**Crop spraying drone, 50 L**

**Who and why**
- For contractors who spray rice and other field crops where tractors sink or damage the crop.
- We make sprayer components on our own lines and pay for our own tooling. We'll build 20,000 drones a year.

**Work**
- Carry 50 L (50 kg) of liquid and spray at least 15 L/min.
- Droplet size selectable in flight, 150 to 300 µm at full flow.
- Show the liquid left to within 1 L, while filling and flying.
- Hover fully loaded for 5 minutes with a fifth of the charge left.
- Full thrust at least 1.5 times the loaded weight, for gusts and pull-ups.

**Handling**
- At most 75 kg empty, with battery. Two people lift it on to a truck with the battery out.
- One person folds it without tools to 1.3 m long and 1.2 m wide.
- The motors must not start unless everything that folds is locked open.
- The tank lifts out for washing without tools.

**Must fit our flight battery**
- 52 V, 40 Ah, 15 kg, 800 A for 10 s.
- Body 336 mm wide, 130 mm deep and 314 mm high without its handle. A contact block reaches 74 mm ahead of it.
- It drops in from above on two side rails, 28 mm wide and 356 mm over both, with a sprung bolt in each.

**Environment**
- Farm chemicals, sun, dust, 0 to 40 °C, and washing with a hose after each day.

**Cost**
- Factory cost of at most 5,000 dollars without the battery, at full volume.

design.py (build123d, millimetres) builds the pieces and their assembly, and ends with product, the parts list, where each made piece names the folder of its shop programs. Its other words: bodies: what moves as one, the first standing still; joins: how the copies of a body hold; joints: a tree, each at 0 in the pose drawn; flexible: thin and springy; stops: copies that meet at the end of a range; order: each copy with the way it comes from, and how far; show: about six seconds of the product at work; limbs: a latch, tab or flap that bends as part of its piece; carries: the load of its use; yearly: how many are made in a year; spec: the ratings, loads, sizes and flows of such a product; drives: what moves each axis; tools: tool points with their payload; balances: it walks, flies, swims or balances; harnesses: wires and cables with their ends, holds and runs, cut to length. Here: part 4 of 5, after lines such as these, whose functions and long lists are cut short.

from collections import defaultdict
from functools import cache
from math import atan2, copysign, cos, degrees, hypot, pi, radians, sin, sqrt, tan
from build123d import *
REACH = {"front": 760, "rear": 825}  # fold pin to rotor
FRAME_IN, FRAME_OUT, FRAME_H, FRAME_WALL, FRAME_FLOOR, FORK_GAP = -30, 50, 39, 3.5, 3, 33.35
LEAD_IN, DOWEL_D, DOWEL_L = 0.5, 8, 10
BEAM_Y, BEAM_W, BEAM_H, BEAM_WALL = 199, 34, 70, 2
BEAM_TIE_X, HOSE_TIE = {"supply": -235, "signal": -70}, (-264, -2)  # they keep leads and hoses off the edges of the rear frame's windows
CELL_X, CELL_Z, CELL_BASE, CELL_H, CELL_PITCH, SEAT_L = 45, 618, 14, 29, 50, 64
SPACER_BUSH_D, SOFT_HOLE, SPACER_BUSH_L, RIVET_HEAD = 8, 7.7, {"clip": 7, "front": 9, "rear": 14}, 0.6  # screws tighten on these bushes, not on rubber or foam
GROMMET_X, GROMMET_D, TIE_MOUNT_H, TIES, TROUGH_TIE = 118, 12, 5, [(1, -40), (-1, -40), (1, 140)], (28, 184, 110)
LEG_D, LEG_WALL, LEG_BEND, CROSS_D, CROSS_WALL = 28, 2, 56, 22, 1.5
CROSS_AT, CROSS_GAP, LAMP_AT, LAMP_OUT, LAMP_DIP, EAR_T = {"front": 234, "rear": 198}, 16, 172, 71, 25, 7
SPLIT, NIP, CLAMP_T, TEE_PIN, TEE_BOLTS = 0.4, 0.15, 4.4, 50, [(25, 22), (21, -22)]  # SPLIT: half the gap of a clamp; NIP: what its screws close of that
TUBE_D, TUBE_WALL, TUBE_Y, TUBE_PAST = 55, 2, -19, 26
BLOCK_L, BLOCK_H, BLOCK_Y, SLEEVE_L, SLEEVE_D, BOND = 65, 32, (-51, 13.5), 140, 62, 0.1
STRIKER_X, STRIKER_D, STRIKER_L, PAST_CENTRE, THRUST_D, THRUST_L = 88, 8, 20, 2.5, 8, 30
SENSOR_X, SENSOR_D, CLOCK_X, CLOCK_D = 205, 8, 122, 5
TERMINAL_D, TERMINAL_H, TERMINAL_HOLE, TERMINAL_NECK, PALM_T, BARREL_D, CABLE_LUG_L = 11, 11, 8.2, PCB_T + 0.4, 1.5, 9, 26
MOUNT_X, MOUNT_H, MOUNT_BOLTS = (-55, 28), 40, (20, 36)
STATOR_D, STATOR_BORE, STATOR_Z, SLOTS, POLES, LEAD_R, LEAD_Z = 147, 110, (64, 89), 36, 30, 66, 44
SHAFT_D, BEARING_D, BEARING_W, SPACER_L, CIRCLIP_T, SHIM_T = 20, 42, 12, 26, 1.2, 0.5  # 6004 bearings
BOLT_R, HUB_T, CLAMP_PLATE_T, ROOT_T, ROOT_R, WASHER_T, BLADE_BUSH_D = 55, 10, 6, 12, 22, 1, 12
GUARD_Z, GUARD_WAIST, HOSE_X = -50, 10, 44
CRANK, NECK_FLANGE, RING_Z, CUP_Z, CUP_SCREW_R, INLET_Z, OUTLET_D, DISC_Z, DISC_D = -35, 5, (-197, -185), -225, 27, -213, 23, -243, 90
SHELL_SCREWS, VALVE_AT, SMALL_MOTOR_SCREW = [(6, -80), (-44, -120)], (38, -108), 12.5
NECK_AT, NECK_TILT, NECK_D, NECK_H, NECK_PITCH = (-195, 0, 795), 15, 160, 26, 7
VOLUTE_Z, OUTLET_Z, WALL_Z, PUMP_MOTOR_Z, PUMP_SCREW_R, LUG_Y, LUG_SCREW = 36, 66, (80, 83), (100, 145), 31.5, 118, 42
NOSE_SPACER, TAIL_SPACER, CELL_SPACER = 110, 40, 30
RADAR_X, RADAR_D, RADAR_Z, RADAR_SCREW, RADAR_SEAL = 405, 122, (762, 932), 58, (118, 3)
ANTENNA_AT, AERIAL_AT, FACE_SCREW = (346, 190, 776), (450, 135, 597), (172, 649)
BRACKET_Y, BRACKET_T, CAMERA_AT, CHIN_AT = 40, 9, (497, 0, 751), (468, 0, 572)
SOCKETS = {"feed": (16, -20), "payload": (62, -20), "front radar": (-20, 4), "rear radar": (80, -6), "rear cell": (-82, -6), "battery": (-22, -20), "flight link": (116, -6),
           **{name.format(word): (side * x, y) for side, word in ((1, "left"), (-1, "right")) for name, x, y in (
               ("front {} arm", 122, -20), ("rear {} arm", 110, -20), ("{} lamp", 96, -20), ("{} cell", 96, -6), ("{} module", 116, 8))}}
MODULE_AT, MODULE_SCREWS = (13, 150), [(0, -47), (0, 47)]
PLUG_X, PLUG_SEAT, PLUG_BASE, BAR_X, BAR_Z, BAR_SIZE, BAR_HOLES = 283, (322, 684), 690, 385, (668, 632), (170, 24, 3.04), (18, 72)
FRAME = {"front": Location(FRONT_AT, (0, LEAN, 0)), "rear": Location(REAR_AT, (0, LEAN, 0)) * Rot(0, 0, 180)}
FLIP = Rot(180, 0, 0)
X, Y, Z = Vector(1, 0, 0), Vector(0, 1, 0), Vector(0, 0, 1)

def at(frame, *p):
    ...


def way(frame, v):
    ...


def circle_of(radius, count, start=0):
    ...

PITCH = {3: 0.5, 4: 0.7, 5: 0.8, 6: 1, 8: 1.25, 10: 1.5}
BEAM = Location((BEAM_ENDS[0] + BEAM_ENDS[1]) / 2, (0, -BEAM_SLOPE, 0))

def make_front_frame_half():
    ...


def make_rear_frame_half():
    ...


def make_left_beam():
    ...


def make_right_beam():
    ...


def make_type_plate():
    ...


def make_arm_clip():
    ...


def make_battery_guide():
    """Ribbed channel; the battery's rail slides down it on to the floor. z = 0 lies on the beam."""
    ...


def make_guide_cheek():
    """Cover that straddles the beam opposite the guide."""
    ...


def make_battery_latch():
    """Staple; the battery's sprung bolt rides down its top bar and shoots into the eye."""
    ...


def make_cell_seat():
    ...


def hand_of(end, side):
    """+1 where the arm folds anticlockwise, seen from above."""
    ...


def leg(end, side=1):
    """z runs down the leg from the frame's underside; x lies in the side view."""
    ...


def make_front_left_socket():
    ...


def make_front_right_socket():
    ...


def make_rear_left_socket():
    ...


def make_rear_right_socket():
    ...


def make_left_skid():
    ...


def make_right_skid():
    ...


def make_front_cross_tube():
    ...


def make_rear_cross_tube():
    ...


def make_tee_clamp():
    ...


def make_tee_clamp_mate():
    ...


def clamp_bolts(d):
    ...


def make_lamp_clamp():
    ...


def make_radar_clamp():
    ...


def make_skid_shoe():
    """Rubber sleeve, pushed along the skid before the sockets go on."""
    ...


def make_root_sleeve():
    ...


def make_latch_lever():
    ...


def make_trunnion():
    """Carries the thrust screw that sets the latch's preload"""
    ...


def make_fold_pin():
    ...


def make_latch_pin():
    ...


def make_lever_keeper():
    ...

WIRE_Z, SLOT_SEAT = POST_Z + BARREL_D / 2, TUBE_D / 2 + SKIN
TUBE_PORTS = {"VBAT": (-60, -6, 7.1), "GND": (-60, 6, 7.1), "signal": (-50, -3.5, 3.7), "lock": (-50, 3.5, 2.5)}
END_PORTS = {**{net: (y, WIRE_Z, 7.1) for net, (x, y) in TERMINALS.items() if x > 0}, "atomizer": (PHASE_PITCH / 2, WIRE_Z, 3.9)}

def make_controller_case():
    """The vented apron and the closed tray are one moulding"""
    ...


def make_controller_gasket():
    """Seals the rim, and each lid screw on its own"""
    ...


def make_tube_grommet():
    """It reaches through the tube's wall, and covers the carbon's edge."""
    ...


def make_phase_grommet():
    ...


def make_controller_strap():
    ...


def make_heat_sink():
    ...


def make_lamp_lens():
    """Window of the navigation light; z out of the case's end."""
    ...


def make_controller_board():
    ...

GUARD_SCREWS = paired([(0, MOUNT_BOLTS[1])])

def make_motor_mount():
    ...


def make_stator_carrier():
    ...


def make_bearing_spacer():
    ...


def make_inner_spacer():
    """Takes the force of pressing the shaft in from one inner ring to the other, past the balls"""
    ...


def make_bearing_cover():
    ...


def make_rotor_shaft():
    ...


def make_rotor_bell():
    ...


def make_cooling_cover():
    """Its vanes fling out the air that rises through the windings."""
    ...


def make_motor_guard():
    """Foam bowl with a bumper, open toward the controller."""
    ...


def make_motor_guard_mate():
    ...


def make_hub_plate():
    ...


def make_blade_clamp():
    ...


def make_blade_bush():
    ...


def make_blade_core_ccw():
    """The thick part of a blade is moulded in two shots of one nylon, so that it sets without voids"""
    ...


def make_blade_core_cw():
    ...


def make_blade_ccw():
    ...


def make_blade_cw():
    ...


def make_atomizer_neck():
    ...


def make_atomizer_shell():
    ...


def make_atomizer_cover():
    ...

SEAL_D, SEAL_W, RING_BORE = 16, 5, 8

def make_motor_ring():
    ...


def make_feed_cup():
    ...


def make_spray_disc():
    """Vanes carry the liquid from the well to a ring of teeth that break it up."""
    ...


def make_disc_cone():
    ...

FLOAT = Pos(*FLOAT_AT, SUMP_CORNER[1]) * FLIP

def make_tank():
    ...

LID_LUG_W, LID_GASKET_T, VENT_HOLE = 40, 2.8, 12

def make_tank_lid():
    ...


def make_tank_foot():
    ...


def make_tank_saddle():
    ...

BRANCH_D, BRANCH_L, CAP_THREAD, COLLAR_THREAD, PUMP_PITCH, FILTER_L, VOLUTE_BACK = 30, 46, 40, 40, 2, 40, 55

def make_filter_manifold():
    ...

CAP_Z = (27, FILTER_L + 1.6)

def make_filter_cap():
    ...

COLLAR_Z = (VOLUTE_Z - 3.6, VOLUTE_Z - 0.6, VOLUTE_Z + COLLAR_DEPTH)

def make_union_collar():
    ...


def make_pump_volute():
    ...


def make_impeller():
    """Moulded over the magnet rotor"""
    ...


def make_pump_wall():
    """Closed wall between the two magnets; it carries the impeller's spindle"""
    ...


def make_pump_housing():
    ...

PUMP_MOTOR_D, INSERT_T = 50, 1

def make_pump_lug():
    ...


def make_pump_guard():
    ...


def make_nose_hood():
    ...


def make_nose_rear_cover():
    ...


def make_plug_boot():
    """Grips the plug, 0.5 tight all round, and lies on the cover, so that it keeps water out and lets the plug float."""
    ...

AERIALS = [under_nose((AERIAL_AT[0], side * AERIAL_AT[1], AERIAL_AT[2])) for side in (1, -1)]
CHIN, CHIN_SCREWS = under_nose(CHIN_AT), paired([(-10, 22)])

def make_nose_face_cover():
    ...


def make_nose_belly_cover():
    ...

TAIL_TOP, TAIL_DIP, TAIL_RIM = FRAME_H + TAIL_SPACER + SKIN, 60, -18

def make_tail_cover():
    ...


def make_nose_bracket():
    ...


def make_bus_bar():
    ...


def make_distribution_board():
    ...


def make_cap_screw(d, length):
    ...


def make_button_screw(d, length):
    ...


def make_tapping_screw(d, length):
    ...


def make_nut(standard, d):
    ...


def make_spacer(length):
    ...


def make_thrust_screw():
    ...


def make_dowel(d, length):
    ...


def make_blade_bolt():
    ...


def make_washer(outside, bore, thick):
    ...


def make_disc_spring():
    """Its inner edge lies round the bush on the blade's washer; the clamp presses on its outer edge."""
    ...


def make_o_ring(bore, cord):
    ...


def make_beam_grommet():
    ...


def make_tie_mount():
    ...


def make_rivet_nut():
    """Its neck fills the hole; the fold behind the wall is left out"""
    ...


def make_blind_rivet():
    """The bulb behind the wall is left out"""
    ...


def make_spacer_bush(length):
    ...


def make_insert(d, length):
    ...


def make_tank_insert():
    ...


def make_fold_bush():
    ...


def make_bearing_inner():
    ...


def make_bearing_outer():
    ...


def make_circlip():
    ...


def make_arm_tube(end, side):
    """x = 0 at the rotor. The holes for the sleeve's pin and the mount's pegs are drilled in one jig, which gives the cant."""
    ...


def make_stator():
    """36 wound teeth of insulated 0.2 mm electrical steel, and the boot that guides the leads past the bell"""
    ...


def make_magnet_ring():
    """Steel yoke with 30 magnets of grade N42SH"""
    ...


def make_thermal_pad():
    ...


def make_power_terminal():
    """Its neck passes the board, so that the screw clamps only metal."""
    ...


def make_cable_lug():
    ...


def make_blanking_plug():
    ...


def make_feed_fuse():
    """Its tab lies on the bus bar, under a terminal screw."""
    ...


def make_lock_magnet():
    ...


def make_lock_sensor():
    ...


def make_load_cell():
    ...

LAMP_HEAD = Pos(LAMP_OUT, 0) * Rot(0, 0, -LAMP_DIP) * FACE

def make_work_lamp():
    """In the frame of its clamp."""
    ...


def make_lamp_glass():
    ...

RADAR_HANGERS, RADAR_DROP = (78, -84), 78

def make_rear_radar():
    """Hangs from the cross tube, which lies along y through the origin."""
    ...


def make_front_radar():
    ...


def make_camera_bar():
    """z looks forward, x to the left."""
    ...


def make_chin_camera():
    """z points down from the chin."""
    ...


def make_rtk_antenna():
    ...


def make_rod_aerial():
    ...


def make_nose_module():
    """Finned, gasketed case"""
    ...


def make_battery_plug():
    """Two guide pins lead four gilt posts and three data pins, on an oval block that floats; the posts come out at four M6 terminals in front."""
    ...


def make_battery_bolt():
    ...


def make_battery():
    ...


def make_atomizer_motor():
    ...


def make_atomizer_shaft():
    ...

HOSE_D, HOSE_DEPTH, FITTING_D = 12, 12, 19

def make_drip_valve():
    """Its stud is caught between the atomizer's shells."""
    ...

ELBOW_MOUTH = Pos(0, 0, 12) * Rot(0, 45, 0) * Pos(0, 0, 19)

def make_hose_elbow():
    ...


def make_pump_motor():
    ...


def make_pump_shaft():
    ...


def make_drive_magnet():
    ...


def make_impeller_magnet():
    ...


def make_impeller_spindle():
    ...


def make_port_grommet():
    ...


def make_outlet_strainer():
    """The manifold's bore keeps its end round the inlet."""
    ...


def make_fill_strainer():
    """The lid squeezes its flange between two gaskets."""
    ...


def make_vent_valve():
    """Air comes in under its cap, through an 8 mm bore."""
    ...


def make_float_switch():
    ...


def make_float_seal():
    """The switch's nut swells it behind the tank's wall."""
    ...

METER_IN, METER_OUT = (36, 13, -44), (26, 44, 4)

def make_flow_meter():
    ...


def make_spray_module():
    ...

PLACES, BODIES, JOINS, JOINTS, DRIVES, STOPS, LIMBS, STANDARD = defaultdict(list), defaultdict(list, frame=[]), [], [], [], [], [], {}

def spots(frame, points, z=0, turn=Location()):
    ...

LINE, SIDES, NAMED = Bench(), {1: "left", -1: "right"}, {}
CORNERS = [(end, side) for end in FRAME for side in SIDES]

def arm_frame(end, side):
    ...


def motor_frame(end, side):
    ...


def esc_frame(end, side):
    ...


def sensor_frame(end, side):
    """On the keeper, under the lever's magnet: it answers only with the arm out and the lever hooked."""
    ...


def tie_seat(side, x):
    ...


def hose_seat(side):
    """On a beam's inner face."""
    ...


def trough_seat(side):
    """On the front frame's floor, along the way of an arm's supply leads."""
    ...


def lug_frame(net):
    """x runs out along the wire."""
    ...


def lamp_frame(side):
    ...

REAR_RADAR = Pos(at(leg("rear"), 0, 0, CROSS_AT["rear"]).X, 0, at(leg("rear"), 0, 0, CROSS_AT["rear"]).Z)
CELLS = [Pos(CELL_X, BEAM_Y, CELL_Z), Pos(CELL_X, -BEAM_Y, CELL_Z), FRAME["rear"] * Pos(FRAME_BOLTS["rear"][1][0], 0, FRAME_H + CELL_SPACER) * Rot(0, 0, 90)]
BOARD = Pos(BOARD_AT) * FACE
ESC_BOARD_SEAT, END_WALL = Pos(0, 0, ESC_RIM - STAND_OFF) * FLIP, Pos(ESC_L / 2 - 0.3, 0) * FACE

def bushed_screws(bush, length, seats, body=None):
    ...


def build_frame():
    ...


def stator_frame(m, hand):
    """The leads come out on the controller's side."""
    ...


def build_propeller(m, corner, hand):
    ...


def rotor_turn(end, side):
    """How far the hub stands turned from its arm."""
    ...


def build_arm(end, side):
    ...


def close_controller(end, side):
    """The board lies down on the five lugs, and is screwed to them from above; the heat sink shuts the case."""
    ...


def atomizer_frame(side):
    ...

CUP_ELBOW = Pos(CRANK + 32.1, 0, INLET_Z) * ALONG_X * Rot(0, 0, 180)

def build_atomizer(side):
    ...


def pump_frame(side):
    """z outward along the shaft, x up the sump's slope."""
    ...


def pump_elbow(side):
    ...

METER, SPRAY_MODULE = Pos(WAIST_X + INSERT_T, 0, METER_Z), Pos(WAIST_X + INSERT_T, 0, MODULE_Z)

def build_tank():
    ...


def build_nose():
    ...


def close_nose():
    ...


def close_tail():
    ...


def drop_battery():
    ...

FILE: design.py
def build_aircraft():
    build_frame()
    build_nose()
    for corner in CORNERS:
        build_arm(*corner)
    for end, side in CORNERS:
        m, arm = motor_frame(end, side), f"{end} {SIDES[side]} arm"
        NAMED[end, side]["guard"] = LINE.put("Motor guard" if hand_of(end, side) > 0 else "Motor guard mate", m, -Z, 120, arm)
        if end == "rear":
            build_atomizer(side)
        bushed_screws(SPACER_BUSH_L[end], 25 if end == "rear" else 20, spots(m, GUARD_SCREWS, -MOUNT_H, FLIP), arm)
        close_controller(end, side)
    close_tail()
    build_tank()
    close_nose()
    for end, side in CORNERS:
        build_propeller(motor_frame(end, side) * Rot(0, 0, rotor_turn(end, side)), f"{end} {SIDES[side]}", hand_of(end, side))
    drop_battery()


build_aircraft()

# ======== Wiring and hoses under the covers
# 52 V, from the battery, whose switch, fuse and protection cut every drive: 290 A in a loaded hover, 790 A for 10 s at full thrust, through the bus bars to
#   each controller board on AWG6, 73 A and 197 A: its bridge drives the lift motor, sensorless, with 100 A and 200 A (82 A and 164 A rms in each AWG6 lead);
#     it reads the arm's lock sensor, and on the rear arms a fused outlet feeds the atomizer, 4 A;
#   a 15 A fuse on the bar, and the distribution board, 10 A on AWG16; from there, fused, the spray module, 8 A: it drives both pumps and reads flow meter and float.
# 12 V A and 12 V B, from two converters with a fuse each. A, set to 12.9 V, feeds the avionics module with the cameras and the radio module, 2 A, through diodes;
#   if it fails, B takes them over and the lamps go out.
#   Only B leaves the nose, 4.6 A, through a fuse for each radar, one for the switched lamps and one for the load cells.
# Throttle goes from the avionics module to each controller twice: on the motor CAN, which has no other users, and on a PWM wire of its own to an optocoupler.
# A second CAN joins avionics, radio and distribution board; a third, at 125 kbit/s, battery, radars, load cells and spray module.
# The pilot's stop comes by radio; a controller shuts its bridge when it is told to, or has lost both its throttle lines.
HARNESSES, WORLD = [], Location()
SOCKET_REFS = {name: f"J{k}" for k, name in enumerate(SOCKETS, 1)}
STRIPPED = (8.4, 85)
FREE_LENGTHS = {
    "front arm": (90, 70, 72, 560, *(75, 36) * 2), "rear arm": (77, 65, 656, 682, *(75, 36) * 2), "front signal": (840, *STRIPPED), "rear signal": (608, 935, *STRIPPED),
    **{f"{end} {level} phase": (25.2, length) for end in FRAME for level, length in (("upper", 69), ("middle", 84), ("lower", 110))},
    "front lock": (350, *STRIPPED), "rear lock": (410, *STRIPPED), "flight link": (125,), "battery": (100,),
    "module": (155,), "antenna": (170,), "near aerial": (165,), "far aerial": (385,), "lamp": (290, 88), "cell": (535,), "rear cell": (1148,), "stereo camera": (270,),
    "pilot camera": (260,), "front radar": (65,), "rear radar": (1125, 235), "feed": (33, 75, 40), "payload": (470, 190), "meter": (85,), "float": (180, 160),
    "pump": (160, 120), "pump hose": (148,), "arm hose": (252, 238, 1176), "atomizer hose": (97,), "atomizer": (120, 295)}


def can(bus):
    return [(f"{bus}CANH", "yellow", 0.05), (f"{bus}CANL", "green", 0.05)]


def supply(rail, amps):
    return [(rail, "red", amps), ("GND", "black", amps)]


def outlet(copy, by, frame, point, out, **words):
    return {"on": copy, "by": by, "at": at(frame, *point), "out": way(frame, out), **words}


def pushed_in(copy, frame, mouth, out):
    """A hose's end, on the stop of a push-in fitting."""
    return outlet(copy, "fitting", frame, Vector(mouth) - out * HOSE_DEPTH, out)


def socket(name):
    return {"board": "Distribution board-1", "ref": SOCKET_REFS[name], "keyed": "label"}


def hold(frame, point, along, **words):
    return {"at": at(frame, *point), "along": way(frame, along).normalized(), **words}


def led(frame, side, *points):
    """Points of a way, given for the side at +y."""
    return [at(frame, x, y * side, z) for x, y, z in points]


def cable(kind, d, cores=(), a="a", b="b", **words):
    listed = [[net, str(k), str(k), colour, amps] for k, (net, colour, amps) in enumerate(cores, 1)]
    return {"kind": kind, "d": d, "from": a, "to": b, **({"cores": listed} if cores else {}), **words}


def harness(name, after, ends, runs, holds=(), braided=None, **contents):
    """The free lengths follow each end and hold in turn; left and right share them."""
    lengths = iter(FREE_LENGTHS[" ".join(word for word in name.split() if word not in SIDES.values())])
    measured = [[item for stop in run[:-1] for item in ([stop, next(lengths, 0)] if isinstance(stop, str) else [stop])] + run[-1:] for run in runs]
    if braided is not None:
        measured[braided] = {"via": measured[braided], "cover": "braid"}
    HARNESSES.append({"name": name, "after": after, "ends": ends, "holds": dict(holds), "runs": measured, **contents})


def lead(name, after, a, route, b, wire, **holds):
    harness(name, after, {"a": a, "b": b}, [["a", *route, "b"]], holds, cables=[wire])


def from_socket(name, reach):
    """The loop in front of the distribution board."""
    x, y = SOCKETS[name]
    return [at(BOARD, x, y - 4, reach - 12), at(BOARD, x + copysign(10, x), y - 28, reach)]


def into_beam(side, z):
    return led(FRAME["front"], side, (48, 160, z), (12, 190, z), (-24, 198, z + 2)) + led(BEAM, side, (200, BEAM_Y, z))


def to_tail(side, z):
    return into_beam(side, z) + led(BEAM, side, (-220, BEAM_Y, z)) + led(FRAME["rear"], -side, (-24, 198, z))


def tail_lead(name, side, z):
    """From the board through a beam, and out behind the rear frame."""
    return from_socket(name, 46) + led(FRAME["front"], side, (90, 146, z + 14)) + to_tail(side, z) + led(FRAME["rear"], -side, (12, 186, z), (48, 162, z))


def lug(z, y, face, out):
    """A ring terminal on the front (1) or back (-1) of a bus bar."""
    point = Vector(BAR_X + BAR_SIZE[2] * (face > 0), y, z)
    studs = [(place.position - point).length for place in PLACES["Cap screw M6x16"]]
    return outlet(f"Cap screw M6x16-{studs.index(min(studs)) + 1}", "ring M6", WORLD, point, out, row=X * face)


def through_tube_grommet(end, side, port):
    return hold(esc_frame(end, side), (*TUBE_PORTS[port][:2], SLOT_SEAT - 3.4), Z, by=NAMED[end, side]["grommets"][0])


def through_phase_grommet(end, side, port):
    return hold(esc_frame(end, side) * END_WALL, (*END_PORTS[port][:2], -2.5), Z, by=NAMED[end, side]["grommets"][1])


def up_arm(end, side, start, mouth):
    """Through the sleeve, and on in a loose coil that the fold draws out; start: the coil's angle in the tube."""
    quarters, up = (6, 1) if end == "front" else (7, side)
    coil = [(100 + 56 * k, TUBE_Y + y, z) for k, (y, z) in enumerate(circle_of(15, 4, start) * 2)][:quarters]
    return [at(arm_frame(end, side), x, y, z * up) for x, y, z in ((4, *mouth), (60, -28, mouth[1]), *coil)]


def wire_arm(end, side):
    corner, hand, parts, front = f"{end} {SIDES[side]}", hand_of(end, side), NAMED[end, side], end == "front"
    name, a, m, e = f"{corner} arm", arm_frame(end, side), motor_frame(end, side), esc_frame(end, side)
    after, on_board = parts["guard"], lambda ref: {"board": parts["board"], "ref": ref, "fitted_in_place": True}
    crimped = lambda net: outlet(parts["lugs"][net], "lead", e * lug_frame(net), (CABLE_LUG_L, 0, BARREL_D / 2), X)
    plus, minus = (lug(z, side * BAR_HOLES[1], 1 if front else -1, Vector(0, side, dip).normalized()) for z, dip in zip(BAR_Z, (0, -0.3)))
    holds = {"nose": hold(FRAME["front"], (72, side * 142, 4) if front else (62, side * 140, 18), (-1, side * 0.9, -0.6)), "tube": hold(e, (-115, 0, -2), X),
             **{f"{net} seal": through_tube_grommet(end, side, net) for net in ("VBAT", "GND")}}
    if front:
        holds["fork"] = hold(trough_seat(side), (0, 0, TIE_MOUNT_H + 8), X, tie=NAMED["trough tie", side])
        trunk, root, to_fork, ties = ["fork"], ["fork"], led(FRAME[end], side, (42, 162, -12), (22, 190, -6)), {}
    else:
        beam = f"{SIDES[side].title()} beam-1"  # the ties are threaded through its wall while its end is still open
        tied = lambda which, drop: hold(BEAM, (BEAM_TIE_X[which], side * BEAM_Y, BEAM_H / 2 - BEAM_WALL - drop), -X, tie=beam, after=beam)
        holds["tail"], ties = tied("supply", 8), {"tail": tied("signal", 2.2)}
        trunk, root = [*into_beam(side, 6), *led(BEAM, side, (40, BEAM_Y, -12), (-80, BEAM_Y, -6)), "tail"], ["tail", to_tail(side, 10)[-1]]
        to_fork = [*into_beam(side, -6), *led(BEAM, side, (30, BEAM_Y + 4, 12)), "tail", *led(BEAM, side, (-220, BEAM_Y + 4, 8)), to_tail(side, -4)[-1]]
    harness(name, after, {"plus": plus, "minus": minus, "VBAT": crimped("VBAT"), "GND": crimped("GND")},
            [["plus", "nose"], ["minus", "nose"], ["nose", *trunk], [*root, *up_arm(end, side, 180, (-28, 0)), "tube"], ["tube", "VBAT seal", "VBAT"], ["tube", "GND seal", "GND"]], holds, braided=3,
            wires=[["VBAT", "plus.1", "VBAT.1", "AWG6 red silicone", 73], ["GND", "minus.1", "GND.1", "AWG6 black silicone", 73]])

    def to_board(port, start, route, ref, kind, d, gauge, cores, **ties):
        """The jacket ends just past the grommet, and the cores go on in a loop that lets the board be lifted."""
        strip = {"by": "strip", "body": name, **hold(e, (*TUBE_PORTS[port][:2], SLOT_SEAT + 5), Z)}
        harness(f"{corner} {port}", after, {"a": start, "strip": strip, "b": on_board(ref)}, [["a", *route, "seal", "strip"], ["strip", "b"]], {"seal": through_tube_grommet(end, side, port), **ties},
                cables=[cable(kind, d, cores, b="strip")], wires=[[net.split(">")[-1], f"strip.{k}", f"b.{k}", f"{gauge} {colour}", amps] for k, (net, colour, amps) in enumerate(cores, 1)])

    to_grommet = lambda y: led(e, y, (-115, 13, -6), (-66, 14, 0))
    to_board("signal", socket(name), [*from_socket(name, 40), at(FRAME["front"], 84, side * 160, 10), *to_fork, *up_arm(end, side, 260, (-30, -13)), *to_grommet(-1)], "J3",
             "4x0.14 screened twisted robot cable", 3.8, "0.14 mm2", [*can("M"), (f"{corner.upper().replace(' ', '_')}>PWM", "white", 0.01), ("SGND", "black", 0.01)], **ties)
    to_board("lock", outlet(parts["sensor"], "lead", sensor_frame(end, side), (0, 0, -6), -Z), [*led(a, 1, (SENSOR_X + 6, TUBE_Y - 12, 0), (SENSOR_X + 40, TUBE_Y - 6, 0)), *to_grommet(1)], "J5",
             "3x0.08 cable", 2.6, "0.08 mm2", [*supply("HALL", 0.01), ("LOCK", "white", 0.01)])
    for k, phase in enumerate("ABC", -1):
        net, coil = f"PH{phase}", outlet(parts["stator"], "lead", stator_frame(m, hand), (LEAD_R, -9 * k, LEAD_Z), -Z)
        harness(f"{corner} {('upper', 'middle', 'lower')[1 + hand * k]} phase", after, {"a": crimped(net), "b": coil}, [["a", "seal", "b"]],
                {"seal": through_phase_grommet(end, side, net)}, wires=[[net, "a.1", "b.1", "AWG6 black silicone", 82]])


def sensor_cable(rail, amps, bus="A"):
    return cable("4x0.25 twisted cable" if amps > 0.5 else "4x0.08 twisted cable", 4.6 if amps > 0.5 else 3, [*supply(rail, amps), *can(bus)])


def wire_nose():
    coax, after = cable("coax RG178", 1.8), "@tank"
    modules = {side: (f"{word} module-1", FRAME["front"] * Pos(MODULE_AT[0], side * MODULE_AT[1], FRAME_H + 12)) for side, word in ((1, "Avionics"), (-1, "Radio"))}
    port = lambda side, by, y, face=1: outlet(modules[side][0], by, modules[side][1], (24 * face, side * y, 0), X * face, row=Y)
    for k, (side, word) in enumerate(SIDES.items(), 1):
        lead(f"{word} module", after, socket(f"{word} module"), led(WORLD, side, (410, 132, 718), (408, 166, 680)), port(side, "JST XH 4", 29), sensor_cable("AVIONICS" if side > 0 else "RADIO", 1.3, ""))
        lead(f"{word} antenna", after, port(side, "SMA", 24, -1), led(WORLD, side, (268, 178, 694), (310, 186, 716)),
             outlet(f"RTK antenna-{k}", "SMA", WORLD, (ANTENNA_AT[0], side * ANTENNA_AT[1], ANTENNA_AT[2] - 12), -Z), coax)
        lead(f"{'far' if side > 0 else 'near'} aerial", after, port(-1, "SMA", 3 - 7 * side), led(WORLD, 1, (418, -130, 662), (436, -40, 670), (450, 95, 672)) if side > 0 else led(WORLD, side, (425, 150, 672)),
             outlet(f"Rod aerial-{k}", "SMA", AERIALS[k - 1], (0, 0, -11), -Z), coax)
        tube = leg("front", side)
        lead(f"{word} lamp", after, socket(f"{word} lamp"), [*from_socket(f"{word} lamp", 44), *led(WORLD, side, (392, 165, 622), (378, 184, 570)), "leg"],
             outlet(f"Work lamp-{k}", "lead", lamp_frame(side) * LAMP_HEAD, (28, 0, -13), -Z), cable("2x0.25 cable", 3.8, [("LAMPS", "red", 1), ("LAMP", "black", 1)]),
             leg=hold(tube, (LEG_D / 2 + 2.2, 0, 92), Z, tie=f"{word.title()} skid-1"))
        lead(f"{word} cell", after, socket(f"{word} cell"),
             [*from_socket(f"{word} cell", 50), *led(FRAME["front"], side, (84, 160, 34), (48, 176, 19), (12, 198, 21), (-24, 200, 23)), *led(BEAM, side, (200, BEAM_Y + 4, 20), (GROMMET_X + 10, BEAM_Y, 21), (GROMMET_X, BEAM_Y, 34))],
             outlet(f"Load cell-{k}", "lead", CELLS[k - 1], (SEAT_L / 2, 0, 9), X), sensor_cable("CELLS", 0.03))
    lead("stereo camera", after, port(1, "USB-C", -6), led(WORLD, 1, (420, 128, 672), (440, 50, 706), (448, 4, 736)), outlet("Camera bar-1", "USB-C", WORLD, CAMERA_AT, -X, row=Y), cable("USB cable", 3.5, amps=0.3))
    lead("pilot camera", after, port(1, "USB-C", 10), led(WORLD, 1, (425, 135, 650), (460, 40, 640)), outlet("Chin camera-1", "JST GH 6", CHIN, (0, 0, 0), -Z, row=Y), cable("USB cable", 3.5, amps=0.2))
    lead("front radar", after, socket("front radar"), [], outlet("Front radar-1", "lead", WORLD, (RADAR_X + 25, SOCKETS["front radar"][0], RADAR_Z[0]), -Z), sensor_cable("FRONT_RADAR", 1.3))
    throttles = [(f"{end}_{SIDES[side]}".upper(), colour, 0.01) for (end, side), colour in zip(CORNERS, ("white", "grey", "blue", "brown"))]
    lead("flight link", after, socket("flight link"), led(WORLD, 1, (412, 114, 704), (404, 120, 674)), port(1, "JST GH 9", -25),
         cable("9x0.08 twisted cable", 4.4, [*can("M"), *can("A"), *throttles, ("SGND", "black", 0.05)]))
    lead("battery", after, socket("battery"), [Vector(420, -24, 676)], outlet("Battery plug-1", "lead", WORLD, (BAR_X, -24, sum(BAR_Z) / 2), X),
         cable("2x0.14 twisted cable", 3, can("A")))
    harness("feed", after, {"plus": outlet("Feed fuse-1", "lead", PLACES["Feed fuse"][0], (0, -18, 13), Z), "minus": lug(BAR_Z[1], BAR_HOLES[0], 1, -Y), "board": socket("feed")},
            [["plus", "pair"], ["minus", "pair"], ["pair", "board"]], {"pair": hold(WORLD, (428, 4, 682), (0.2, 0.3, 1))},
            wires=[["VBAT", "plus.1", "board.2", "AWG16 red silicone", 10], ["GND", "minus.1", "board.1", "AWG16 black silicone", 10]])


def wire_tail():
    lead("rear radar", "@tank", socket("rear radar"), [*tail_lead("rear radar", 1, -12), *led(FRAME["rear"], -1, (68, 160, -40)), at(leg("rear"), -14, 30, 64), "leg", at(REAR_RADAR, 30, 186, -20)],
         outlet("Rear radar-1", "M8 4", REAR_RADAR, (0, 96, -RADAR_DROP), Y, row=X), sensor_cable("REAR_RADAR", 1.3), leg=hold(leg("rear"), (11.8, 11.8, 120), Z, tie="Left skid-1"))
    lead("rear cell", "@tank", socket("rear cell"), [*tail_lead("rear cell", -1, -12), *led(FRAME["rear"], 1, (72, 120, 0), (64, 68, 36), (62, 62, TAIL_DIP))],
         outlet("Load cell-3", "lead", CELLS[2], (SEAT_L / 2, 0, 9), X), sensor_cable("CELLS", 0.03))


def wire_spray():
    hose, after = cable("clear PU hose 12x8", 12), "@tank"
    port = lambda x, side, z, by="lead": outlet("Spray module-1", by, SPRAY_MODULE, (x, 31 * side, z), Y * side, row=X)
    under_beam = lambda side, x, d: hold(tie_seat(side, x), (0, 0, TIE_MOUNT_H + d / 2 + 0.2), X, tie=NAMED["beam tie", side, x])
    lead("payload", after, socket("payload"), [*from_socket("payload", 56), *led(FRAME["front"], 1, (95, 122, -4), (48, 134, -16), (5, 166, -6), (-30, 172, -6), (-62, 174, -44)), "beam", Vector(84, 168, 530)],
         port(22, 1, 12, "M12 power 4"), cable("4x1.0 twisted cable", 6.6, [*supply("PAYLOAD", 8), *can("P")]), beam=under_beam(*TIES[2], 6.6))
    lead("meter", after, port(14, -1, 12), [], outlet("Flow meter-1", "lead", METER, (14, -31, 22), -Y), sensor_cable("+12V", 0.1))
    lead("float", after, port(14, 1, -16), [*led(WORLD, 1, (70, 80, 530), (90, 88, 460)), "tank", *led(WORLD, 1, (88, 88, 378), (58, 90, 346), (28, 84, 317))],
         outlet("Float switch-1", "lead", FLOAT, (14, 0, 4), X), cable("2x0.14 cable", 3, supply("LEVEL", 0.01)), tank=hold(WORLD, (85.8, 88, 420), Z, by="tape", on="Tank-1"))
    for side, word in SIDES.items():
        pump, atomizer, top = NAMED["pump", side], NAMED["atomizer", side], atomizer_frame(side)
        m, e, hand = motor_frame("rear", side), esc_frame("rear", side), -side
        lead(f"{word} pump", after, port(34, side, -14), [*led(WORLD, side, (94, 66, 535)), "tank"], outlet(pump["motor"], "lead", pump_frame(side), (PUMP_MOTOR_D / 2 + 2.5, 0, 104.5), X),
             cable("3x0.5 cable", 5, [(phase, colour, 4) for phase, colour in zip("UVW", ("red", "yellow", "blue"))]), tank=hold(WORLD, (86.8, side * 72, 430), Z, by="tape", on="Tank-1"))
        lead(f"{word} pump hose", after, pushed_in(pump["elbow"], pump_elbow(side) * ELBOW_MOUTH, (0, 0, 0), Z), [],
             pushed_in("Flow meter-1", METER, (METER_IN[0], side * METER_IN[1], METER_IN[2]), -Z), hose)
        valve = lambda end: pushed_in(atomizer["valve"], top, (VALVE_AT[0], 0, VALVE_AT[1] + 24 * end), Z * end)
        lead(f"{word} arm hose", after, pushed_in("Flow meter-1", METER, (METER_OUT[0], side * METER_OUT[1], METER_OUT[2]), Y * side),
             [*led(WORLD, side, (72, 160, 510)), "beam", *led(BEAM, side, (-130, 172, -38), (-220, 170, -8)), "tail", *led(FRAME["rear"], hand, (8, 190, -8)),
              *up_arm("rear", side, 80, (-36, 15)), at(e, -80, 0, -16), *led(m, 1, (-20, 0, 17), (30, 0, 2), (HOSE_X, 0, -45))], valve(1), hose,
             beam=under_beam(*TIES[side < 0], HOSE_D), tail=hold(hose_seat(side), (0, 0, TIE_MOUNT_H + HOSE_D / 2 + 0.2), -X, tie=NAMED["hose tie", side]))
        lead(f"{word} atomizer hose", after, valve(-1), [], pushed_in(atomizer["elbow"], top * CUP_ELBOW * ELBOW_MOUTH, (0, 0, 0), Z), hose)
        lead(f"{word} atomizer", f"@{word} atomizer", {"board": NAMED["rear", side]["board"], "ref": "J4", "fitted_in_place": True},
             [*led(e, 1, (6, 26, 28), (34, 11.5, 35)), "seal", *led(m, hand, (-62, 42, -18), (-38, 24, -35), (-12, 6, -36), (0, 0, -52)), *led(top, 1, (0, 0, -56), (-22, 0, -112))],
             outlet(atomizer["motor"], "lead", top, (CRANK + 8, 0, RING_Z[1] + 44), Z), cable("3x0.34 silicone cable", 4, [*supply("DISC", 4), ("SPEED", "white", 0.01)]),
             seal=through_phase_grommet("rear", side, "atomizer"))


for corner in CORNERS:
    wire_arm(*corner)
wire_nose()
wire_tail()
wire_spray()


def copies(name, piece):
    return [place * piece for place in PLACES[name]]


if __name__ == "__main__":
    assembly = Compound(children=[
        *copies("Front frame half", make_front_frame_half()),  # Front frame half

        *copies("Left beam", make_left_beam()),  # Left beam
        *copies("Right beam", make_right_beam()),  # Right beam
        *copies("Rear frame half", make_rear_frame_half()),  # Rear frame half
        *copies("Left skid", make_left_skid()),  # Left skid
        *copies("Skid shoe", make_skid_shoe()),  # Skid shoe
        *copies("Front left socket", make_front_left_socket()),  # Front left socket
        *copies("Rear left socket", make_rear_left_socket()),  # Rear left socket
        *copies("Tee clamp", make_tee_clamp()),  # Tee clamp
        *copies("Front cross tube", make_front_cross_tube()),  # Front cross tube
        *copies("Tee clamp mate", make_tee_clamp_mate()),  # Tee clamp mate
        *copies("Rear cross tube", make_rear_cross_tube()),  # Rear cross tube
        *copies("Right skid", make_right_skid()),  # Right skid
        *copies("Front right socket", make_front_right_socket()),  # Front right socket
        *copies("Rear right socket", make_rear_right_socket()),  # Rear right socket
        *copies("Cell seat", make_cell_seat()),  # Cell seat
        *copies("Battery guide", make_battery_guide()),  # Battery guide
        *copies("Guide cheek", make_guide_cheek()),  # Guide cheek
        *copies("Arm clip", make_arm_clip()),  # Arm clip
        *copies("Lamp clamp", make_lamp_clamp()),  # Lamp clamp
        *copies("Radar clamp", make_radar_clamp()),  # Radar clamp
        *copies("Nose bracket", make_nose_bracket()),  # Nose bracket
        *copies("Bus bar", make_bus_bar()),  # Bus bar
        *copies("Distribution board", make_distribution_board()),  # Distribution board
        *copies("Root sleeve", make_root_sleeve()),  # Root sleeve
        *copies("Lever keeper", make_lever_keeper()),  # Lever keeper
        *copies("Controller case", make_controller_case()),  # Controller case
        *copies("Controller strap", make_controller_strap()),  # Controller strap
        *copies("Red lens", make_lamp_lens()),  # Red lens
        *copies("Motor mount", make_motor_mount()),  # Motor mount
        *copies("Stator carrier", make_stator_carrier()),  # Stator carrier
        *copies("Rotor bell", make_rotor_bell()),  # Rotor bell
        *copies("Rotor shaft", make_rotor_shaft()),  # Rotor shaft
        *copies("Bearing spacer", make_bearing_spacer()),  # Bearing spacer
        *copies("Bearing cover", make_bearing_cover()),  # Bearing cover
        *copies("Latch lever", make_latch_lever()),  # Latch lever
        *copies("Trunnion", make_trunnion()),  # Trunnion
        *copies("Fold pin", make_fold_pin()),  # Fold pin
        *copies("Latch pin", make_latch_pin()),  # Latch pin
        *copies("Green lens", make_lamp_lens()),  # Green lens
        *copies("Motor guard", make_motor_guard()),  # Motor guard
        *copies("Heat sink", make_heat_sink()),  # Heat sink
        *copies("Controller board", make_controller_board()),  # Controller board
        *copies("Motor guard mate", make_motor_guard_mate()),  # Motor guard mate
        *copies("Motor ring", make_motor_ring()),  # Motor ring
        *copies("Feed cup", make_feed_cup()),  # Feed cup
        *copies("Spray disc", make_spray_disc()),  # Spray disc
        *copies("Disc cone", make_disc_cone()),  # Disc cone
        *copies("Atomizer shell", make_atomizer_shell()),  # Atomizer shell
        *copies("Atomizer neck", make_atomizer_neck()),  # Atomizer neck
        *copies("Atomizer cover", make_atomizer_cover()),  # Atomizer cover
        *copies("Tail cover", make_tail_cover()),  # Tail cover
        *copies("Tank", make_tank()),  # Tank
        *copies("Tank foot", make_tank_foot()),  # Tank foot
        *copies("Tank saddle", make_tank_saddle()),  # Tank saddle
        *copies("Filter manifold", make_filter_manifold()),  # Filter manifold
        *copies("Filter cap", make_filter_cap()),  # Filter cap
        *copies("Pump housing", make_pump_housing()),  # Pump housing
        *copies("Pump wall", make_pump_wall()),  # Pump wall
        *copies("Impeller", make_impeller()),  # Impeller
        *copies("Pump volute", make_pump_volute()),  # Pump volute
        *copies("Union collar", make_union_collar()),  # Union collar
        *copies("Pump lug", make_pump_lug()),  # Pump lug
        *copies("Pump guard", make_pump_guard()),  # Pump guard
        *copies("Tank lid", make_tank_lid()),  # Tank lid
        *copies("Nose hood", make_nose_hood()),  # Nose hood
        *copies("Nose rear cover", make_nose_rear_cover()),  # Nose rear cover
        *copies("Nose belly cover", make_nose_belly_cover()),  # Nose belly cover
        *copies("Nose face cover", make_nose_face_cover()),  # Nose face cover
        *copies("Cooling cover", make_cooling_cover()),  # Cooling cover
        *copies("Hub plate", make_hub_plate()),  # Hub plate
        *copies("Blade bush", make_blade_bush()),  # Blade bush
        *copies("Blade CW", make_blade_cw()),  # Blade CW
        *copies("Blade clamp", make_blade_clamp()),  # Blade clamp
        *copies("Blade CCW", make_blade_ccw()),  # Blade CCW
        *copies("Battery latch", make_battery_latch()),  # Battery latch
        *copies("Controller gasket", make_controller_gasket()),  # Controller gasket
        *copies("Tube grommet", make_tube_grommet()),  # Tube grommet
        *copies("Phase grommet", make_phase_grommet()),  # Phase grommet
        *copies("Inner spacer", make_inner_spacer()),  # Inner spacer
        *copies("Plug boot", make_plug_boot()),  # Plug boot
        *copies("Type plate", make_type_plate()),  # Type plate
        *copies("Blade core CW", make_blade_core_cw()),  # Blade core CW
        *copies("Blade core CCW", make_blade_core_ccw()),  # Blade core CCW
        *copies("Tie mount", make_tie_mount()),  # Tie mount
        *copies("Beam grommet", make_beam_grommet()),  # Beam grommet
        *copies("Rivet nut", make_rivet_nut()),  # Rivet nut
        *copies("Spacer 110", make_spacer(NOSE_SPACER)),  # Spacer 110
        *copies("Spacer 40", make_spacer(TAIL_SPACER)),  # Spacer 40
        *copies("Spacer 30", make_spacer(CELL_SPACER)),  # Spacer 30
        *copies("Spacer bush 7", make_spacer_bush(SPACER_BUSH_L["clip"])),  # Spacer bush 7
        *copies("Work lamp", make_work_lamp()),  # Work lamp
        *copies("Lamp glass", make_lamp_glass()),  # Lamp glass
        *copies("Rear radar", make_rear_radar()),  # Rear radar
        *copies("Load cell", make_load_cell()),  # Load cell
        *copies("Avionics module", make_nose_module()),  # Avionics module
        *copies("Radio module", make_nose_module()),  # Radio module
        *copies("Battery plug", make_battery_plug()),  # Battery plug
        *copies("Board buffer", make_washer(30, 8, 8)),  # Board buffer
        *copies("Front radar", make_front_radar()),  # Front radar
        *copies("Fold bush", make_fold_bush()),  # Fold bush
        *copies("Lock magnet", make_lock_magnet()),  # Lock magnet
        *copies("Front left arm tube", make_arm_tube("front", 1)),  # Front left arm tube
        *copies("Front right arm tube", make_arm_tube("front", -1)),  # Front right arm tube
        *copies("Magnet ring", make_magnet_ring()),  # Magnet ring
        *copies("Bearing outer ring", make_bearing_outer()),  # Bearing outer ring
        *copies("Bearing inner ring", make_bearing_inner()),  # Bearing inner ring
        *copies("Stator", make_stator()),  # Stator
        *copies("Circlip", make_circlip()),  # Circlip
        *copies("Thrust screw", make_thrust_screw()),  # Thrust screw
        *copies("Washer M10", make_washer(20, 10.5, 2)),  # Washer M10
        *copies("Washer M5", make_washer(10, 5.3, 1)),  # Washer M5
        *copies("Lock sensor", make_lock_sensor()),  # Lock sensor
        *copies("Rear left arm tube", make_arm_tube("rear", 1)),  # Rear left arm tube
        *copies("Rear right arm tube", make_arm_tube("rear", -1)),  # Rear right arm tube
        *copies("Spacer bush 9", make_spacer_bush(SPACER_BUSH_L["front"])),  # Spacer bush 9
        *copies("Thermal pad", make_thermal_pad()),  # Thermal pad
        *copies("Shaft seal", make_washer(SEAL_D + 0.2, 6, SEAL_W)),  # Shaft seal
        *copies("Atomizer motor", make_atomizer_motor()),  # Atomizer motor
        *copies("Atomizer shaft", make_atomizer_shaft()),  # Atomizer shaft
        *copies("Sealing washer", make_washer(7.5, 3.1, WASHER_T)),  # Sealing washer
        *copies("Hose elbow", make_hose_elbow()),  # Hose elbow
        *copies("Drip valve", make_drip_valve()),  # Drip valve
        *copies("Spacer bush 14", make_spacer_bush(SPACER_BUSH_L["rear"])),  # Spacer bush 14
        *copies("Tank insert", make_tank_insert()),  # Tank insert
        *copies("Float seal", make_float_seal()),  # Float seal
        *copies("Float switch", make_float_switch()),  # Float switch
        *copies("Port grommet", make_port_grommet()),  # Port grommet
        *copies("Flow meter", make_flow_meter()),  # Flow meter
        *copies("Spray module", make_spray_module()),  # Spray module
        *copies("Outlet strainer", make_outlet_strainer()),  # Outlet strainer
        *copies("Cap O-ring", make_o_ring(33, 2)),  # Cap O-ring
        *copies("Pump motor", make_pump_motor()),  # Pump motor
        *copies("Pump shaft", make_pump_shaft()),  # Pump shaft
        *copies("Drive magnet", make_drive_magnet()),  # Drive magnet
        *copies("Impeller spindle", make_impeller_spindle()),  # Impeller spindle
        *copies("Ceramic washer", make_washer(9, 4.1, WASHER_T)),  # Ceramic washer
        *copies("Impeller magnet", make_impeller_magnet()),  # Impeller magnet
        *copies("Volute O-ring", make_o_ring(52.5, 1.5)),  # Volute O-ring
        *copies("Collar O-ring", make_o_ring(30, 2)),  # Collar O-ring
        *copies("Lid gasket", make_washer(NECK_D, NECK_D - 10, LID_GASKET_T)),  # Lid gasket
        *copies("Fill strainer", make_fill_strainer()),  # Fill strainer
        *copies("Vent valve", make_vent_valve()),  # Vent valve
        *copies("Hood insert", make_insert(3, 4)),  # Hood insert
        *copies("RTK antenna", make_rtk_antenna()),  # RTK antenna
        *copies("Rod aerial", make_rod_aerial()),  # Rod aerial
        *copies("Chin camera", make_chin_camera()),  # Chin camera
        *copies("Camera bar", make_camera_bar()),  # Camera bar
        *copies("Blade washer", make_washer(42, 12.2, WASHER_T)),  # Blade washer
        *copies("Disc spring", make_disc_spring()),  # Disc spring
        *copies("Blade bolt", make_blade_bolt()),  # Blade bolt
        *copies("Battery", make_battery()),  # Battery
        *copies("Battery bolt", make_battery_bolt()),  # Battery bolt
        *copies("Dowel sleeve", make_washer(DOWEL_D + 0.02, 6.3, DOWEL_L)),  # Dowel sleeve
        *copies("Striker", make_dowel(STRIKER_D + 0.01, STRIKER_L)),  # Striker
        *copies("Clocking pin", make_dowel(CLOCK_D, 6)),  # Clocking pin
        *copies("Shim ring", make_washer(28, SHAFT_D + 0.1, SHIM_T)),  # Shim ring
        *copies("Terminal insert", make_insert(5, 8)),  # Terminal insert
        *copies("Power terminal", make_power_terminal()),  # Power terminal
        *copies("Cable lug", make_cable_lug()),  # Cable lug
        *copies("Blanking plug", make_blanking_plug()),  # Blanking plug
        *copies("Feed fuse", make_feed_fuse()),  # Feed fuse
        *copies("Radar O-ring", make_o_ring(*RADAR_SEAL)),  # Radar O-ring
        *copies("Blind rivet", make_blind_rivet()),  # Blind rivet
        *copies("Button screw M3x12", make_button_screw(3, 12)),  # Button screw M3x12
        *copies("Button screw M3x6", make_button_screw(3, 6)),  # Button screw M3x6
        *copies("Button screw M3x8", make_button_screw(3, 8)),  # Button screw M3x8
        *copies("Button screw M4x12", make_button_screw(4, 12)),  # Button screw M4x12
        *copies("Button screw M5x10", make_button_screw(5, 10)),  # Button screw M5x10
        *copies("Button screw M5x20", make_button_screw(5, 20)),  # Button screw M5x20
        *copies("Button screw M5x25", make_button_screw(5, 25)),  # Button screw M5x25
        *copies("Button screw M6x8", make_button_screw(6, 8)),  # Button screw M6x8
        *copies("Cap screw M3x18", make_cap_screw(3, 18)),  # Cap screw M3x18
        *copies("Cap screw M3x30", make_cap_screw(3, 30)),  # Cap screw M3x30
        *copies("Cap screw M4x10", make_cap_screw(4, 10)),  # Cap screw M4x10
        *copies("Cap screw M4x16", make_cap_screw(4, 16)),  # Cap screw M4x16
        *copies("Cap screw M4x20", make_cap_screw(4, 20)),  # Cap screw M4x20
        *copies("Cap screw M4x35", make_cap_screw(4, 35)),  # Cap screw M4x35
        *copies("Cap screw M4x45", make_cap_screw(4, 45)),  # Cap screw M4x45
        *copies("Cap screw M5x12", make_cap_screw(5, 12)),  # Cap screw M5x12
        *copies("Cap screw M5x20", make_cap_screw(5, 20)),  # Cap screw M5x20
        *copies("Cap screw M5x50", make_cap_screw(5, 50)),  # Cap screw M5x50
        *copies("Cap screw M5x55", make_cap_screw(5, 55)),  # Cap screw M5x55
        *copies("Cap screw M5x85", make_cap_screw(5, 85)),  # Cap screw M5x85
        *copies("Cap screw M5x95", make_cap_screw(5, 95)),  # Cap screw M5x95
        *copies("Cap screw M6x16", make_cap_screw(6, 16)),  # Cap screw M6x16
        *copies("Cap screw M6x90", make_cap_screw(6, 90)),  # Cap screw M6x90
        *copies("Lock nut M10", make_nut("ISO10511", 10)),  # Lock nut M10
        *copies("Lock nut M4", make_nut("ISO10511", 4)),  # Lock nut M4
        *copies("Lock nut M5", make_nut("ISO10511", 5)),  # Lock nut M5
        *copies("Lock nut M6", make_nut("ISO10511", 6)),  # Lock nut M6
        *copies("Tapping screw 2.9x9.5", make_tapping_screw(2.9, 9.5)),  # Tapping screw 2.9x9.5
        *copies("Tapping screw 2.9x13", make_tapping_screw(2.9, 13)),  # Tapping screw 2.9x13
        *copies("Tapping screw 3.5x13", make_tapping_screw(3.5, 13)),  # Tapping screw 3.5x13
        *copies("Tapping screw 4.2x16", make_tapping_screw(4.2, 16)),  # Tapping screw 4.2x16
        *copies("Thin nut M8", make_nut("ISO4035", 8)),  # Thin nut M8
    ])

LIFT_MOTOR = "frameless outrunner motor 147 x 25, 36 slots, 30 poles, 52 V 48 KV, 20 N m"
DISC_MOTOR = "sealed brushless motor 42 x 44 with driver, 52 V 200 W, 15000 rpm"
PUMP_MOTOR = "sealed brushless motor 50 x 45, 52 V 190 W, 9000 rpm"
BATTERY = "lithium flight battery 14S 52 V 40 Ah, 20 C for 10 s, with protection, thermistor, fuse, precharge, power switch, CAN, and two spring latch bolts that lifting its handle draws back"
WORK_LAMP = "ten-LED work lamp 12 V 12 W"
FLOAT_SWITCH = "float switch with compression seal, fitted from outside in a 22 mm hole"


def made(folder, material, finish, **words):
    return {"folder": folder, "material": material, "finish": finish, **words}


def bought(name, material, finish, grams, threads=()):
    return {"bought": name, "material": material, "finish": finish, "grams": grams, **({"threads": threads} if threads else {})}


def thread(male, d, start, end, pitch=None):
    return {"male": male, "d": d, "pitch": pitch or PITCH[d], "from": start, "to": end}


def tapped(d, points, z0, z1):
    return [thread(False, d, (x, y, z0), (x, y, z1)) for x, y in points]


def spacer(length):
    return bought(f"hexagon standoff M5 x {length}, female", "aluminium", "aluminium", round(0.15 * length - 1.5, 1), tapped(5, [(0, 0)], 0, 14) + tapped(5, [(0, 0)], length, length - 14))


def spacer_bush(length):
    return bought(f"flanged spacer bush 5.3 x 8 x {length}, flange 15", "stainless steel 303", "stainless steel", round(0.22 * length + 1.2, 1))


def arm_tube(end, side):
    length = REACH[end] - BLOCK_L + TUBE_PAST
    return bought(f"roll-wrapped carbon tube 55 x 51 x {length}, slotted and drilled, {SIDES[side]} hand", "carbon fibre", "#2b2c30 plastic", round(0.515 * length))


def running(turns, spraying=0):
    """Front left and rear right turn clockwise, so that cant and torque yaw the same way; pumps and discs start once the rotors are up to speed."""
    return {**{f"{end} {SIDES[side]} rotor": -360 * turns * hand_of(end, side) for end, side in CORNERS},
            **{f"{word} {unit}": 360 * spraying * sense for word in SIDES.values() for unit, sense in (("pump", -1), ("atomizer", 1))}}


product = {
    "name": "Crop spraying quadcopter, 50 L",
    "yearly": 20000,
    "pieces": {
        "Front frame half": made("front_frame_half", "aluminium A380", "black paint"),
        "Left beam": made("left_beam", "aluminium 6061-T6", "black paint"),  # anodised in this colour
        "Right beam": made("right_beam", "aluminium 6061-T6", "black paint"),  # anodised in this colour
        "Rear frame half": made("rear_frame_half", "aluminium A380", "black paint"),
        "Left skid": made("left_skid", "aluminium 6061-T6", "black paint"),  # anodised in this colour
        "Skid shoe": made("skid_shoe", "rubber EPDM", "black rubber"),
        "Front left socket": made("front_left_socket", "aluminium A380", "black paint"),
        "Rear left socket": made("rear_left_socket", "aluminium A380", "black paint"),
        "Tee clamp": made("tee_clamp", "PA6-GF30", "black plastic"),
        "Front cross tube": made("front_cross_tube", "aluminium 6061-T6", "black paint"),  # anodised in this colour
        "Tee clamp mate": made("tee_clamp_mate", "PA6-GF30", "black plastic"),
        "Rear cross tube": made("rear_cross_tube", "aluminium 6061-T6", "black paint"),  # anodised in this colour
        "Right skid": made("right_skid", "aluminium 6061-T6", "black paint"),  # anodised in this colour
        "Front right socket": made("front_right_socket", "aluminium A380", "black paint"),
        "Rear right socket": made("rear_right_socket", "aluminium A380", "black paint"),
        "Cell seat": made("cell_seat", "aluminium 6063-T6", "black paint"),  # anodised in this colour
        "Battery guide": made("battery_guide", "PA6-GF30", "black plastic"),
        "Guide cheek": made("guide_cheek", "PA6-GF30", "black plastic"),
        "Arm clip": made("arm_clip", "TPU", "black plastic"),
        "Lamp clamp": made("lamp_clamp", "PA6-GF30", "black plastic"),
        "Radar clamp": made("radar_clamp", "PA6-GF30", "black plastic"),
        "Nose bracket": made("nose_bracket", "aluminium A380", "black paint"),
        "Bus bar": made("bus_bar", "copper", "#e8601c paint"),
        "Distribution board": made("distribution_board", "FR4", "green"),
        "Root sleeve": made("root_sleeve", "aluminium A380", "black paint"),
        "Lever keeper": made("lever_keeper", "PA6", "black plastic"),
        "Controller case": made("controller_case", "PA6-GF30 V0", "black plastic"),
        "Controller strap": made("controller_strap", "PA6-GF30", "black plastic"),
        "Red lens": made("lamp_lens", "PC", "#e0281e plastic"),
        "Motor mount": made("motor_mount", "aluminium A380", "black paint"),
        "Stator carrier": made("stator_carrier", "aluminium A380", "black paint"),
        "Rotor bell": made("rotor_bell", "aluminium A380", "#c4c8cd paint"),
        "Rotor shaft": made("rotor_shaft", "stainless steel 420", "stainless steel"),
        "Bearing spacer": made("bearing_spacer", "aluminium 6061-T6", "aluminium"),
        "Bearing cover": made("bearing_cover", "stainless steel 304", "stainless steel"),
        "Latch lever": made("latch_lever", "aluminium A380", "black paint"),
        "Trunnion": made("trunnion", "stainless steel 420", "stainless steel"),
        "Fold pin": made("fold_pin", "bolt steel 23MnB4", "zinc steel"),
        "Latch pin": made("latch_pin", "bolt steel 23MnB4", "zinc steel"),
        "Green lens": made("lamp_lens", "PC", "#3f6b52 plastic"),
        "Motor guard": made("motor_guard", "foam", "black plastic"),  # closed-cell bead foam
        "Heat sink": made("heat_sink", "aluminium A380", "#73777c paint"),
        "Controller board": made("controller_board", "FR4", "green"),
        "Motor guard mate": made("motor_guard_mate", "foam", "black plastic"),  # closed-cell bead foam
        "Motor ring": made("motor_ring", "aluminium 6061-T6", "#e8601c paint"),  # anodised in this colour
        "Feed cup": made("feed_cup", "PP-GF30", "black plastic"),
        "Spray disc": made("spray_disc", "PPS-GF40", "#6d7480 plastic"),
        "Disc cone": made("disc_cone", "PPS-GF40", "#6d7480 plastic"),
        "Atomizer shell": made("atomizer_shell", "PA6-GF30", "black plastic"),
        "Atomizer neck": made("atomizer_neck", "rubber EPDM", "black rubber"),
        "Atomizer cover": made("atomizer_cover", "PA6-GF30", "black plastic"),
        "Tail cover": made("tail_cover", "ASA", "#9ba1a8 plastic"),
        "Tank": made("tank", "HDPE", "#eeeae0 plastic"),
        "Tank foot": made("tank_foot", "HDPE", "black plastic"),
        "Tank saddle": made("tank_saddle", "HDPE", "black plastic"),
        "Filter manifold": made("filter_manifold", "PP-GF30", "black plastic", threads=[thread(True, CAP_THREAD, X * 24, X * FILTER_L, PUMP_PITCH)]),
        "Filter cap": made("filter_cap", "PP-GF30", "black plastic", threads=[thread(False, CAP_THREAD, Z * CAP_Z[0], Z * FILTER_L, PUMP_PITCH)]),
        "Pump housing": made("pump_housing", "PP-GF30", "black plastic"),
        "Pump wall": made("pump_wall", "PP-GF30", "black plastic"),
        "Impeller": made("impeller", "PP-GF30", "black plastic"),
        "Pump volute": made("pump_volute", "PP-GF30", "black plastic", threads=[thread(True, COLLAR_THREAD, Z * VOLUTE_Z, Z * 52, PUMP_PITCH)]),
        "Union collar": made("union_collar", "PP-GF30", "black plastic", threads=[thread(False, COLLAR_THREAD, Z * COLLAR_Z[1], Z * COLLAR_Z[2], PUMP_PITCH)]),
        "Pump lug": made("pump_lug", "PA6-GF30", "black plastic"),
        "Pump guard": made("pump_guard", "PP-GF30", "black plastic"),
        "Tank lid": made("tank_lid", "PP", "#e6cfae plastic"),
        "Nose hood": made("nose_hood", "ASA", "#9ba1a8 plastic"),
        "Nose rear cover": made("nose_rear_cover", "ASA", "#9ba1a8 plastic"),
        "Nose belly cover": made("nose_belly_cover", "ASA", "#9ba1a8 plastic"),
        "Nose face cover": made("nose_face_cover", "ASA", "#9ba1a8 plastic"),
        "Cooling cover": made("cooling_cover", "PA6-GF30", "#d5d9de plastic"),
        "Hub plate": made("hub_plate", "aluminium 7075-T6", "aluminium"),
        "Blade bush": made("blade_bush", "stainless steel 303", "stainless steel"),
        "Blade CW": made("blade_cw", "PA6-GF30", "#34373c plastic"),
        "Blade clamp": made("blade_clamp", "aluminium 7075-T6", "aluminium"),
        "Blade CCW": made("blade_ccw", "PA6-GF30", "#34373c plastic"),
        "Battery latch": made("battery_latch", "stainless steel 304", "stainless steel"),
        "Controller gasket": made("controller_gasket", "foam", "black rubber"),  # closed-cell silicone
        "Tube grommet": made("tube_grommet", "silicone", "black rubber"),
        "Phase grommet": made("phase_grommet", "silicone", "black rubber"),
        "Inner spacer": made("inner_spacer", "aluminium 6061-T6", "aluminium"),
        "Plug boot": made("plug_boot", "rubber EPDM", "black rubber"),
        "Type plate": made("type_plate", "aluminium 5052-H32", "black paint"),  # anodised in this colour
        "Blade core CW": made("blade_core_cw", "PA6-GF30", "#34373c plastic"),
        "Blade core CCW": made("blade_core_ccw", "PA6-GF30", "#34373c plastic"),
        "Tie mount": bought("self-adhesive cable tie mount 19 x 19", "PA6", "black plastic", 0.7),
        "Beam grommet": bought("cable grommet 9 x 12, for 2 mm walls", "rubber EPDM", "black rubber", 0.4),
        "Rivet nut": bought("blind rivet nut M5, reduced head, sheet 0.5-3, steel", "zinc steel", "zinc steel", 1.64, tapped(5, [(0, 0)], -6.4, -11.9)),
        "Spacer 110": spacer(NOSE_SPACER),
        "Spacer 40": spacer(TAIL_SPACER),
        "Spacer 30": spacer(CELL_SPACER),
        "Spacer bush 7": spacer_bush(SPACER_BUSH_L["clip"]),
        "Work lamp": bought(WORK_LAMP, "aluminium", "black paint", 130, tapped(4, clamp_bolts(LEG_D)[1:], CLAMP_T, CLAMP_T + EAR_T)),
        "Lamp glass": bought(WORK_LAMP, "glass", "clear", 9),
        "Rear radar": bought("phased-array radar, lying, 12 V 15 W", "PC", "#55585d plastic", 600,
                             [thread(False, 4, (CLAMP_T, y, -x), (CLAMP_T + EAR_T, y, -x)) for y in RADAR_HANGERS for x, _ in clamp_bolts(CROSS_D)[1:]]),
        "Load cell": bought("button load cell 100 kg with overload stop and digital output", "aluminium", "black paint", 90),
        "Avionics module": bought("flight controller with damped IMU, barometer, RTK receiver, three CAN ports proof against 60 V and four PWM outputs, 12 V 10 W", "aluminium", "black paint", 160),
        "Radio module": bought("radio link with heading receiver, 12 V 8 W", "aluminium", "black paint", 150),
        "Battery plug": bought("four-post battery connector 60 V, 400 A without end, 1000 A for 10 s, with data pins, floating 1.5 mm", "PBT", "black plastic", 420,
                               [thread(False, 6, (BAR_X, s * BAR_HOLES[0], z), (BAR_X - 15, s * BAR_HOLES[0], z)) for s in SIDES for z in BAR_Z]),
        "Board buffer": bought("rubber buffer ring 30 x 8 x 8", "rubber EPDM", "black rubber", 6),
        "Front radar": bought("phased-array radar, upright, 12 V 15 W", "PC", "#9ba1a8 plastic", 620),
        "Fold bush": bought("flanged composite bush 12 x 14 x 12, flange 20", "mild steel strip with sintered bronze and PTFE lining", "tin-plated steel", 4.9),
        "Lock magnet": {"bought": "MAGNET 6x3"},
        **{f"{end.title()} {SIDES[side]} arm tube": arm_tube(end, side) for end, side in CORNERS},
        "Magnet ring": bought(LIFT_MOTOR, "steel", "steel", 560),
        "Bearing outer ring": {"bought": "BEARING 6004"},
        "Bearing inner ring": {"bought": "BEARING 6004"},
        "Stator": bought(LIFT_MOTOR, "copper", "copper", 1350),
        "Circlip": {**bought("shaft circlip DIN 471 20 x 1.2, groove 19 x 1.3", "spring steel", "blackened spring steel", 1.3), "flexible": True},
        "Thrust screw": bought("set screw M8 x 30, flat point, class 45H, zinc flake, with locking patch DIN 267-28", "steel", "zinc steel", 9, [thread(True, THRUST_D, (0, 0, 0), Z * -THRUST_L)]),
        "Washer M10": {"bought": "ISO7089 M10", "finish": "stainless steel"},
        "Washer M5": {"bought": "ISO7089 M5", "finish": "stainless steel"},
        "Lock sensor": bought("sealed omnipolar Hall switch with lead, 3.3 V, on at 50 mT and off at 40 mT", "PBT", "black plastic", 4),
        "Spacer bush 9": spacer_bush(SPACER_BUSH_L["front"]),
        "Thermal pad": bought("thermal pad 70 x 14 x 1.5, 6 W/mK", "silicone", "grey rubber", 3),
        "Shaft seal": bought("shaft seal 6 x 16 x 5", "rubber FKM", "black rubber", 2),
        "Atomizer motor": bought(DISC_MOTOR, "aluminium", "black paint", 228, tapped(3, circle_of(SMALL_MOTOR_SCREW, 2, 90), RING_Z[1], RING_Z[1] + 6)),
        "Atomizer shaft": bought(DISC_MOTOR, "stainless steel 316", "stainless steel", 20, [thread(True, 5, Z * DISC_Z, Z * (DISC_Z - 8))]),
        "Sealing washer": bought("bonded sealing washer M3, 7.5 x 1, FKM lip", "stainless steel 316", "stainless steel", 0.2),
        "Hose elbow": bought("45 degree swivel push-in fitting, M10 with thread sealant, for hose 12 mm outside", "PP", "black plastic", 5, [thread(True, 10, Z * 0, Z * -8)]),
        "Drip valve": bought("inline diaphragm anti-drip valve, push-in for hose 12 mm outside, opens at 0.3 bar", "PP", "black plastic", 30),
        "Spacer bush 14": spacer_bush(SPACER_BUSH_L["rear"]),
        "Tank insert": bought("spin-weld boss with a blind stainless M5 insert, flange 22", "HDPE", "white plastic", 4, tapped(5, [(0, 0)], INSERT_T, -12)),
        "Float seal": bought(FLOAT_SWITCH, "rubber FKM", "black rubber", 3),
        "Float switch": bought(FLOAT_SWITCH, "PP", "black plastic", 16),
        "Port grommet": bought("top-hat tank grommet 25 x 30", "rubber FKM", "black rubber", 5),
        "Flow meter": bought("two-channel electromagnetic flow meter, 12 V, with quick-release push-in ports for hose 12 mm outside", "PP", "black plastic", 240),
        "Spray module": bought("sealed two-channel brushless pump driver 60 V 5 A with sensor inputs", "aluminium", "black paint", 190),
        "Outlet strainer": bought("filter element 28 x 62, 50 mesh", "stainless steel 316", "stainless steel", 9),
        "Cap O-ring": {"bought": "ORING 33x2", "material": "rubber FKM"},
        "Pump motor": bought(PUMP_MOTOR, "aluminium", "black paint", 310, tapped(3, circle_of(SMALL_MOTOR_SCREW, 2, 90), PUMP_MOTOR_Z[0], PUMP_MOTOR_Z[0] + 7)
                             + tapped(3, circle_of(16, 2), PUMP_MOTOR_Z[1], PUMP_MOTOR_Z[1] - 7)),
        "Pump shaft": bought(PUMP_MOTOR, "steel", "steel", 10),
        "Drive magnet": bought("eight-pole coupling magnet 36 on a steel hub, bore 6", "neodymium", "nickel", 68),
        "Impeller spindle": bought("ground alumina pin 4 x 21", "ceramic", "white plastic", 1),
        "Ceramic washer": bought("alumina thrust washer 4.1 x 9 x 1", "ceramic", "white plastic", 0.2),
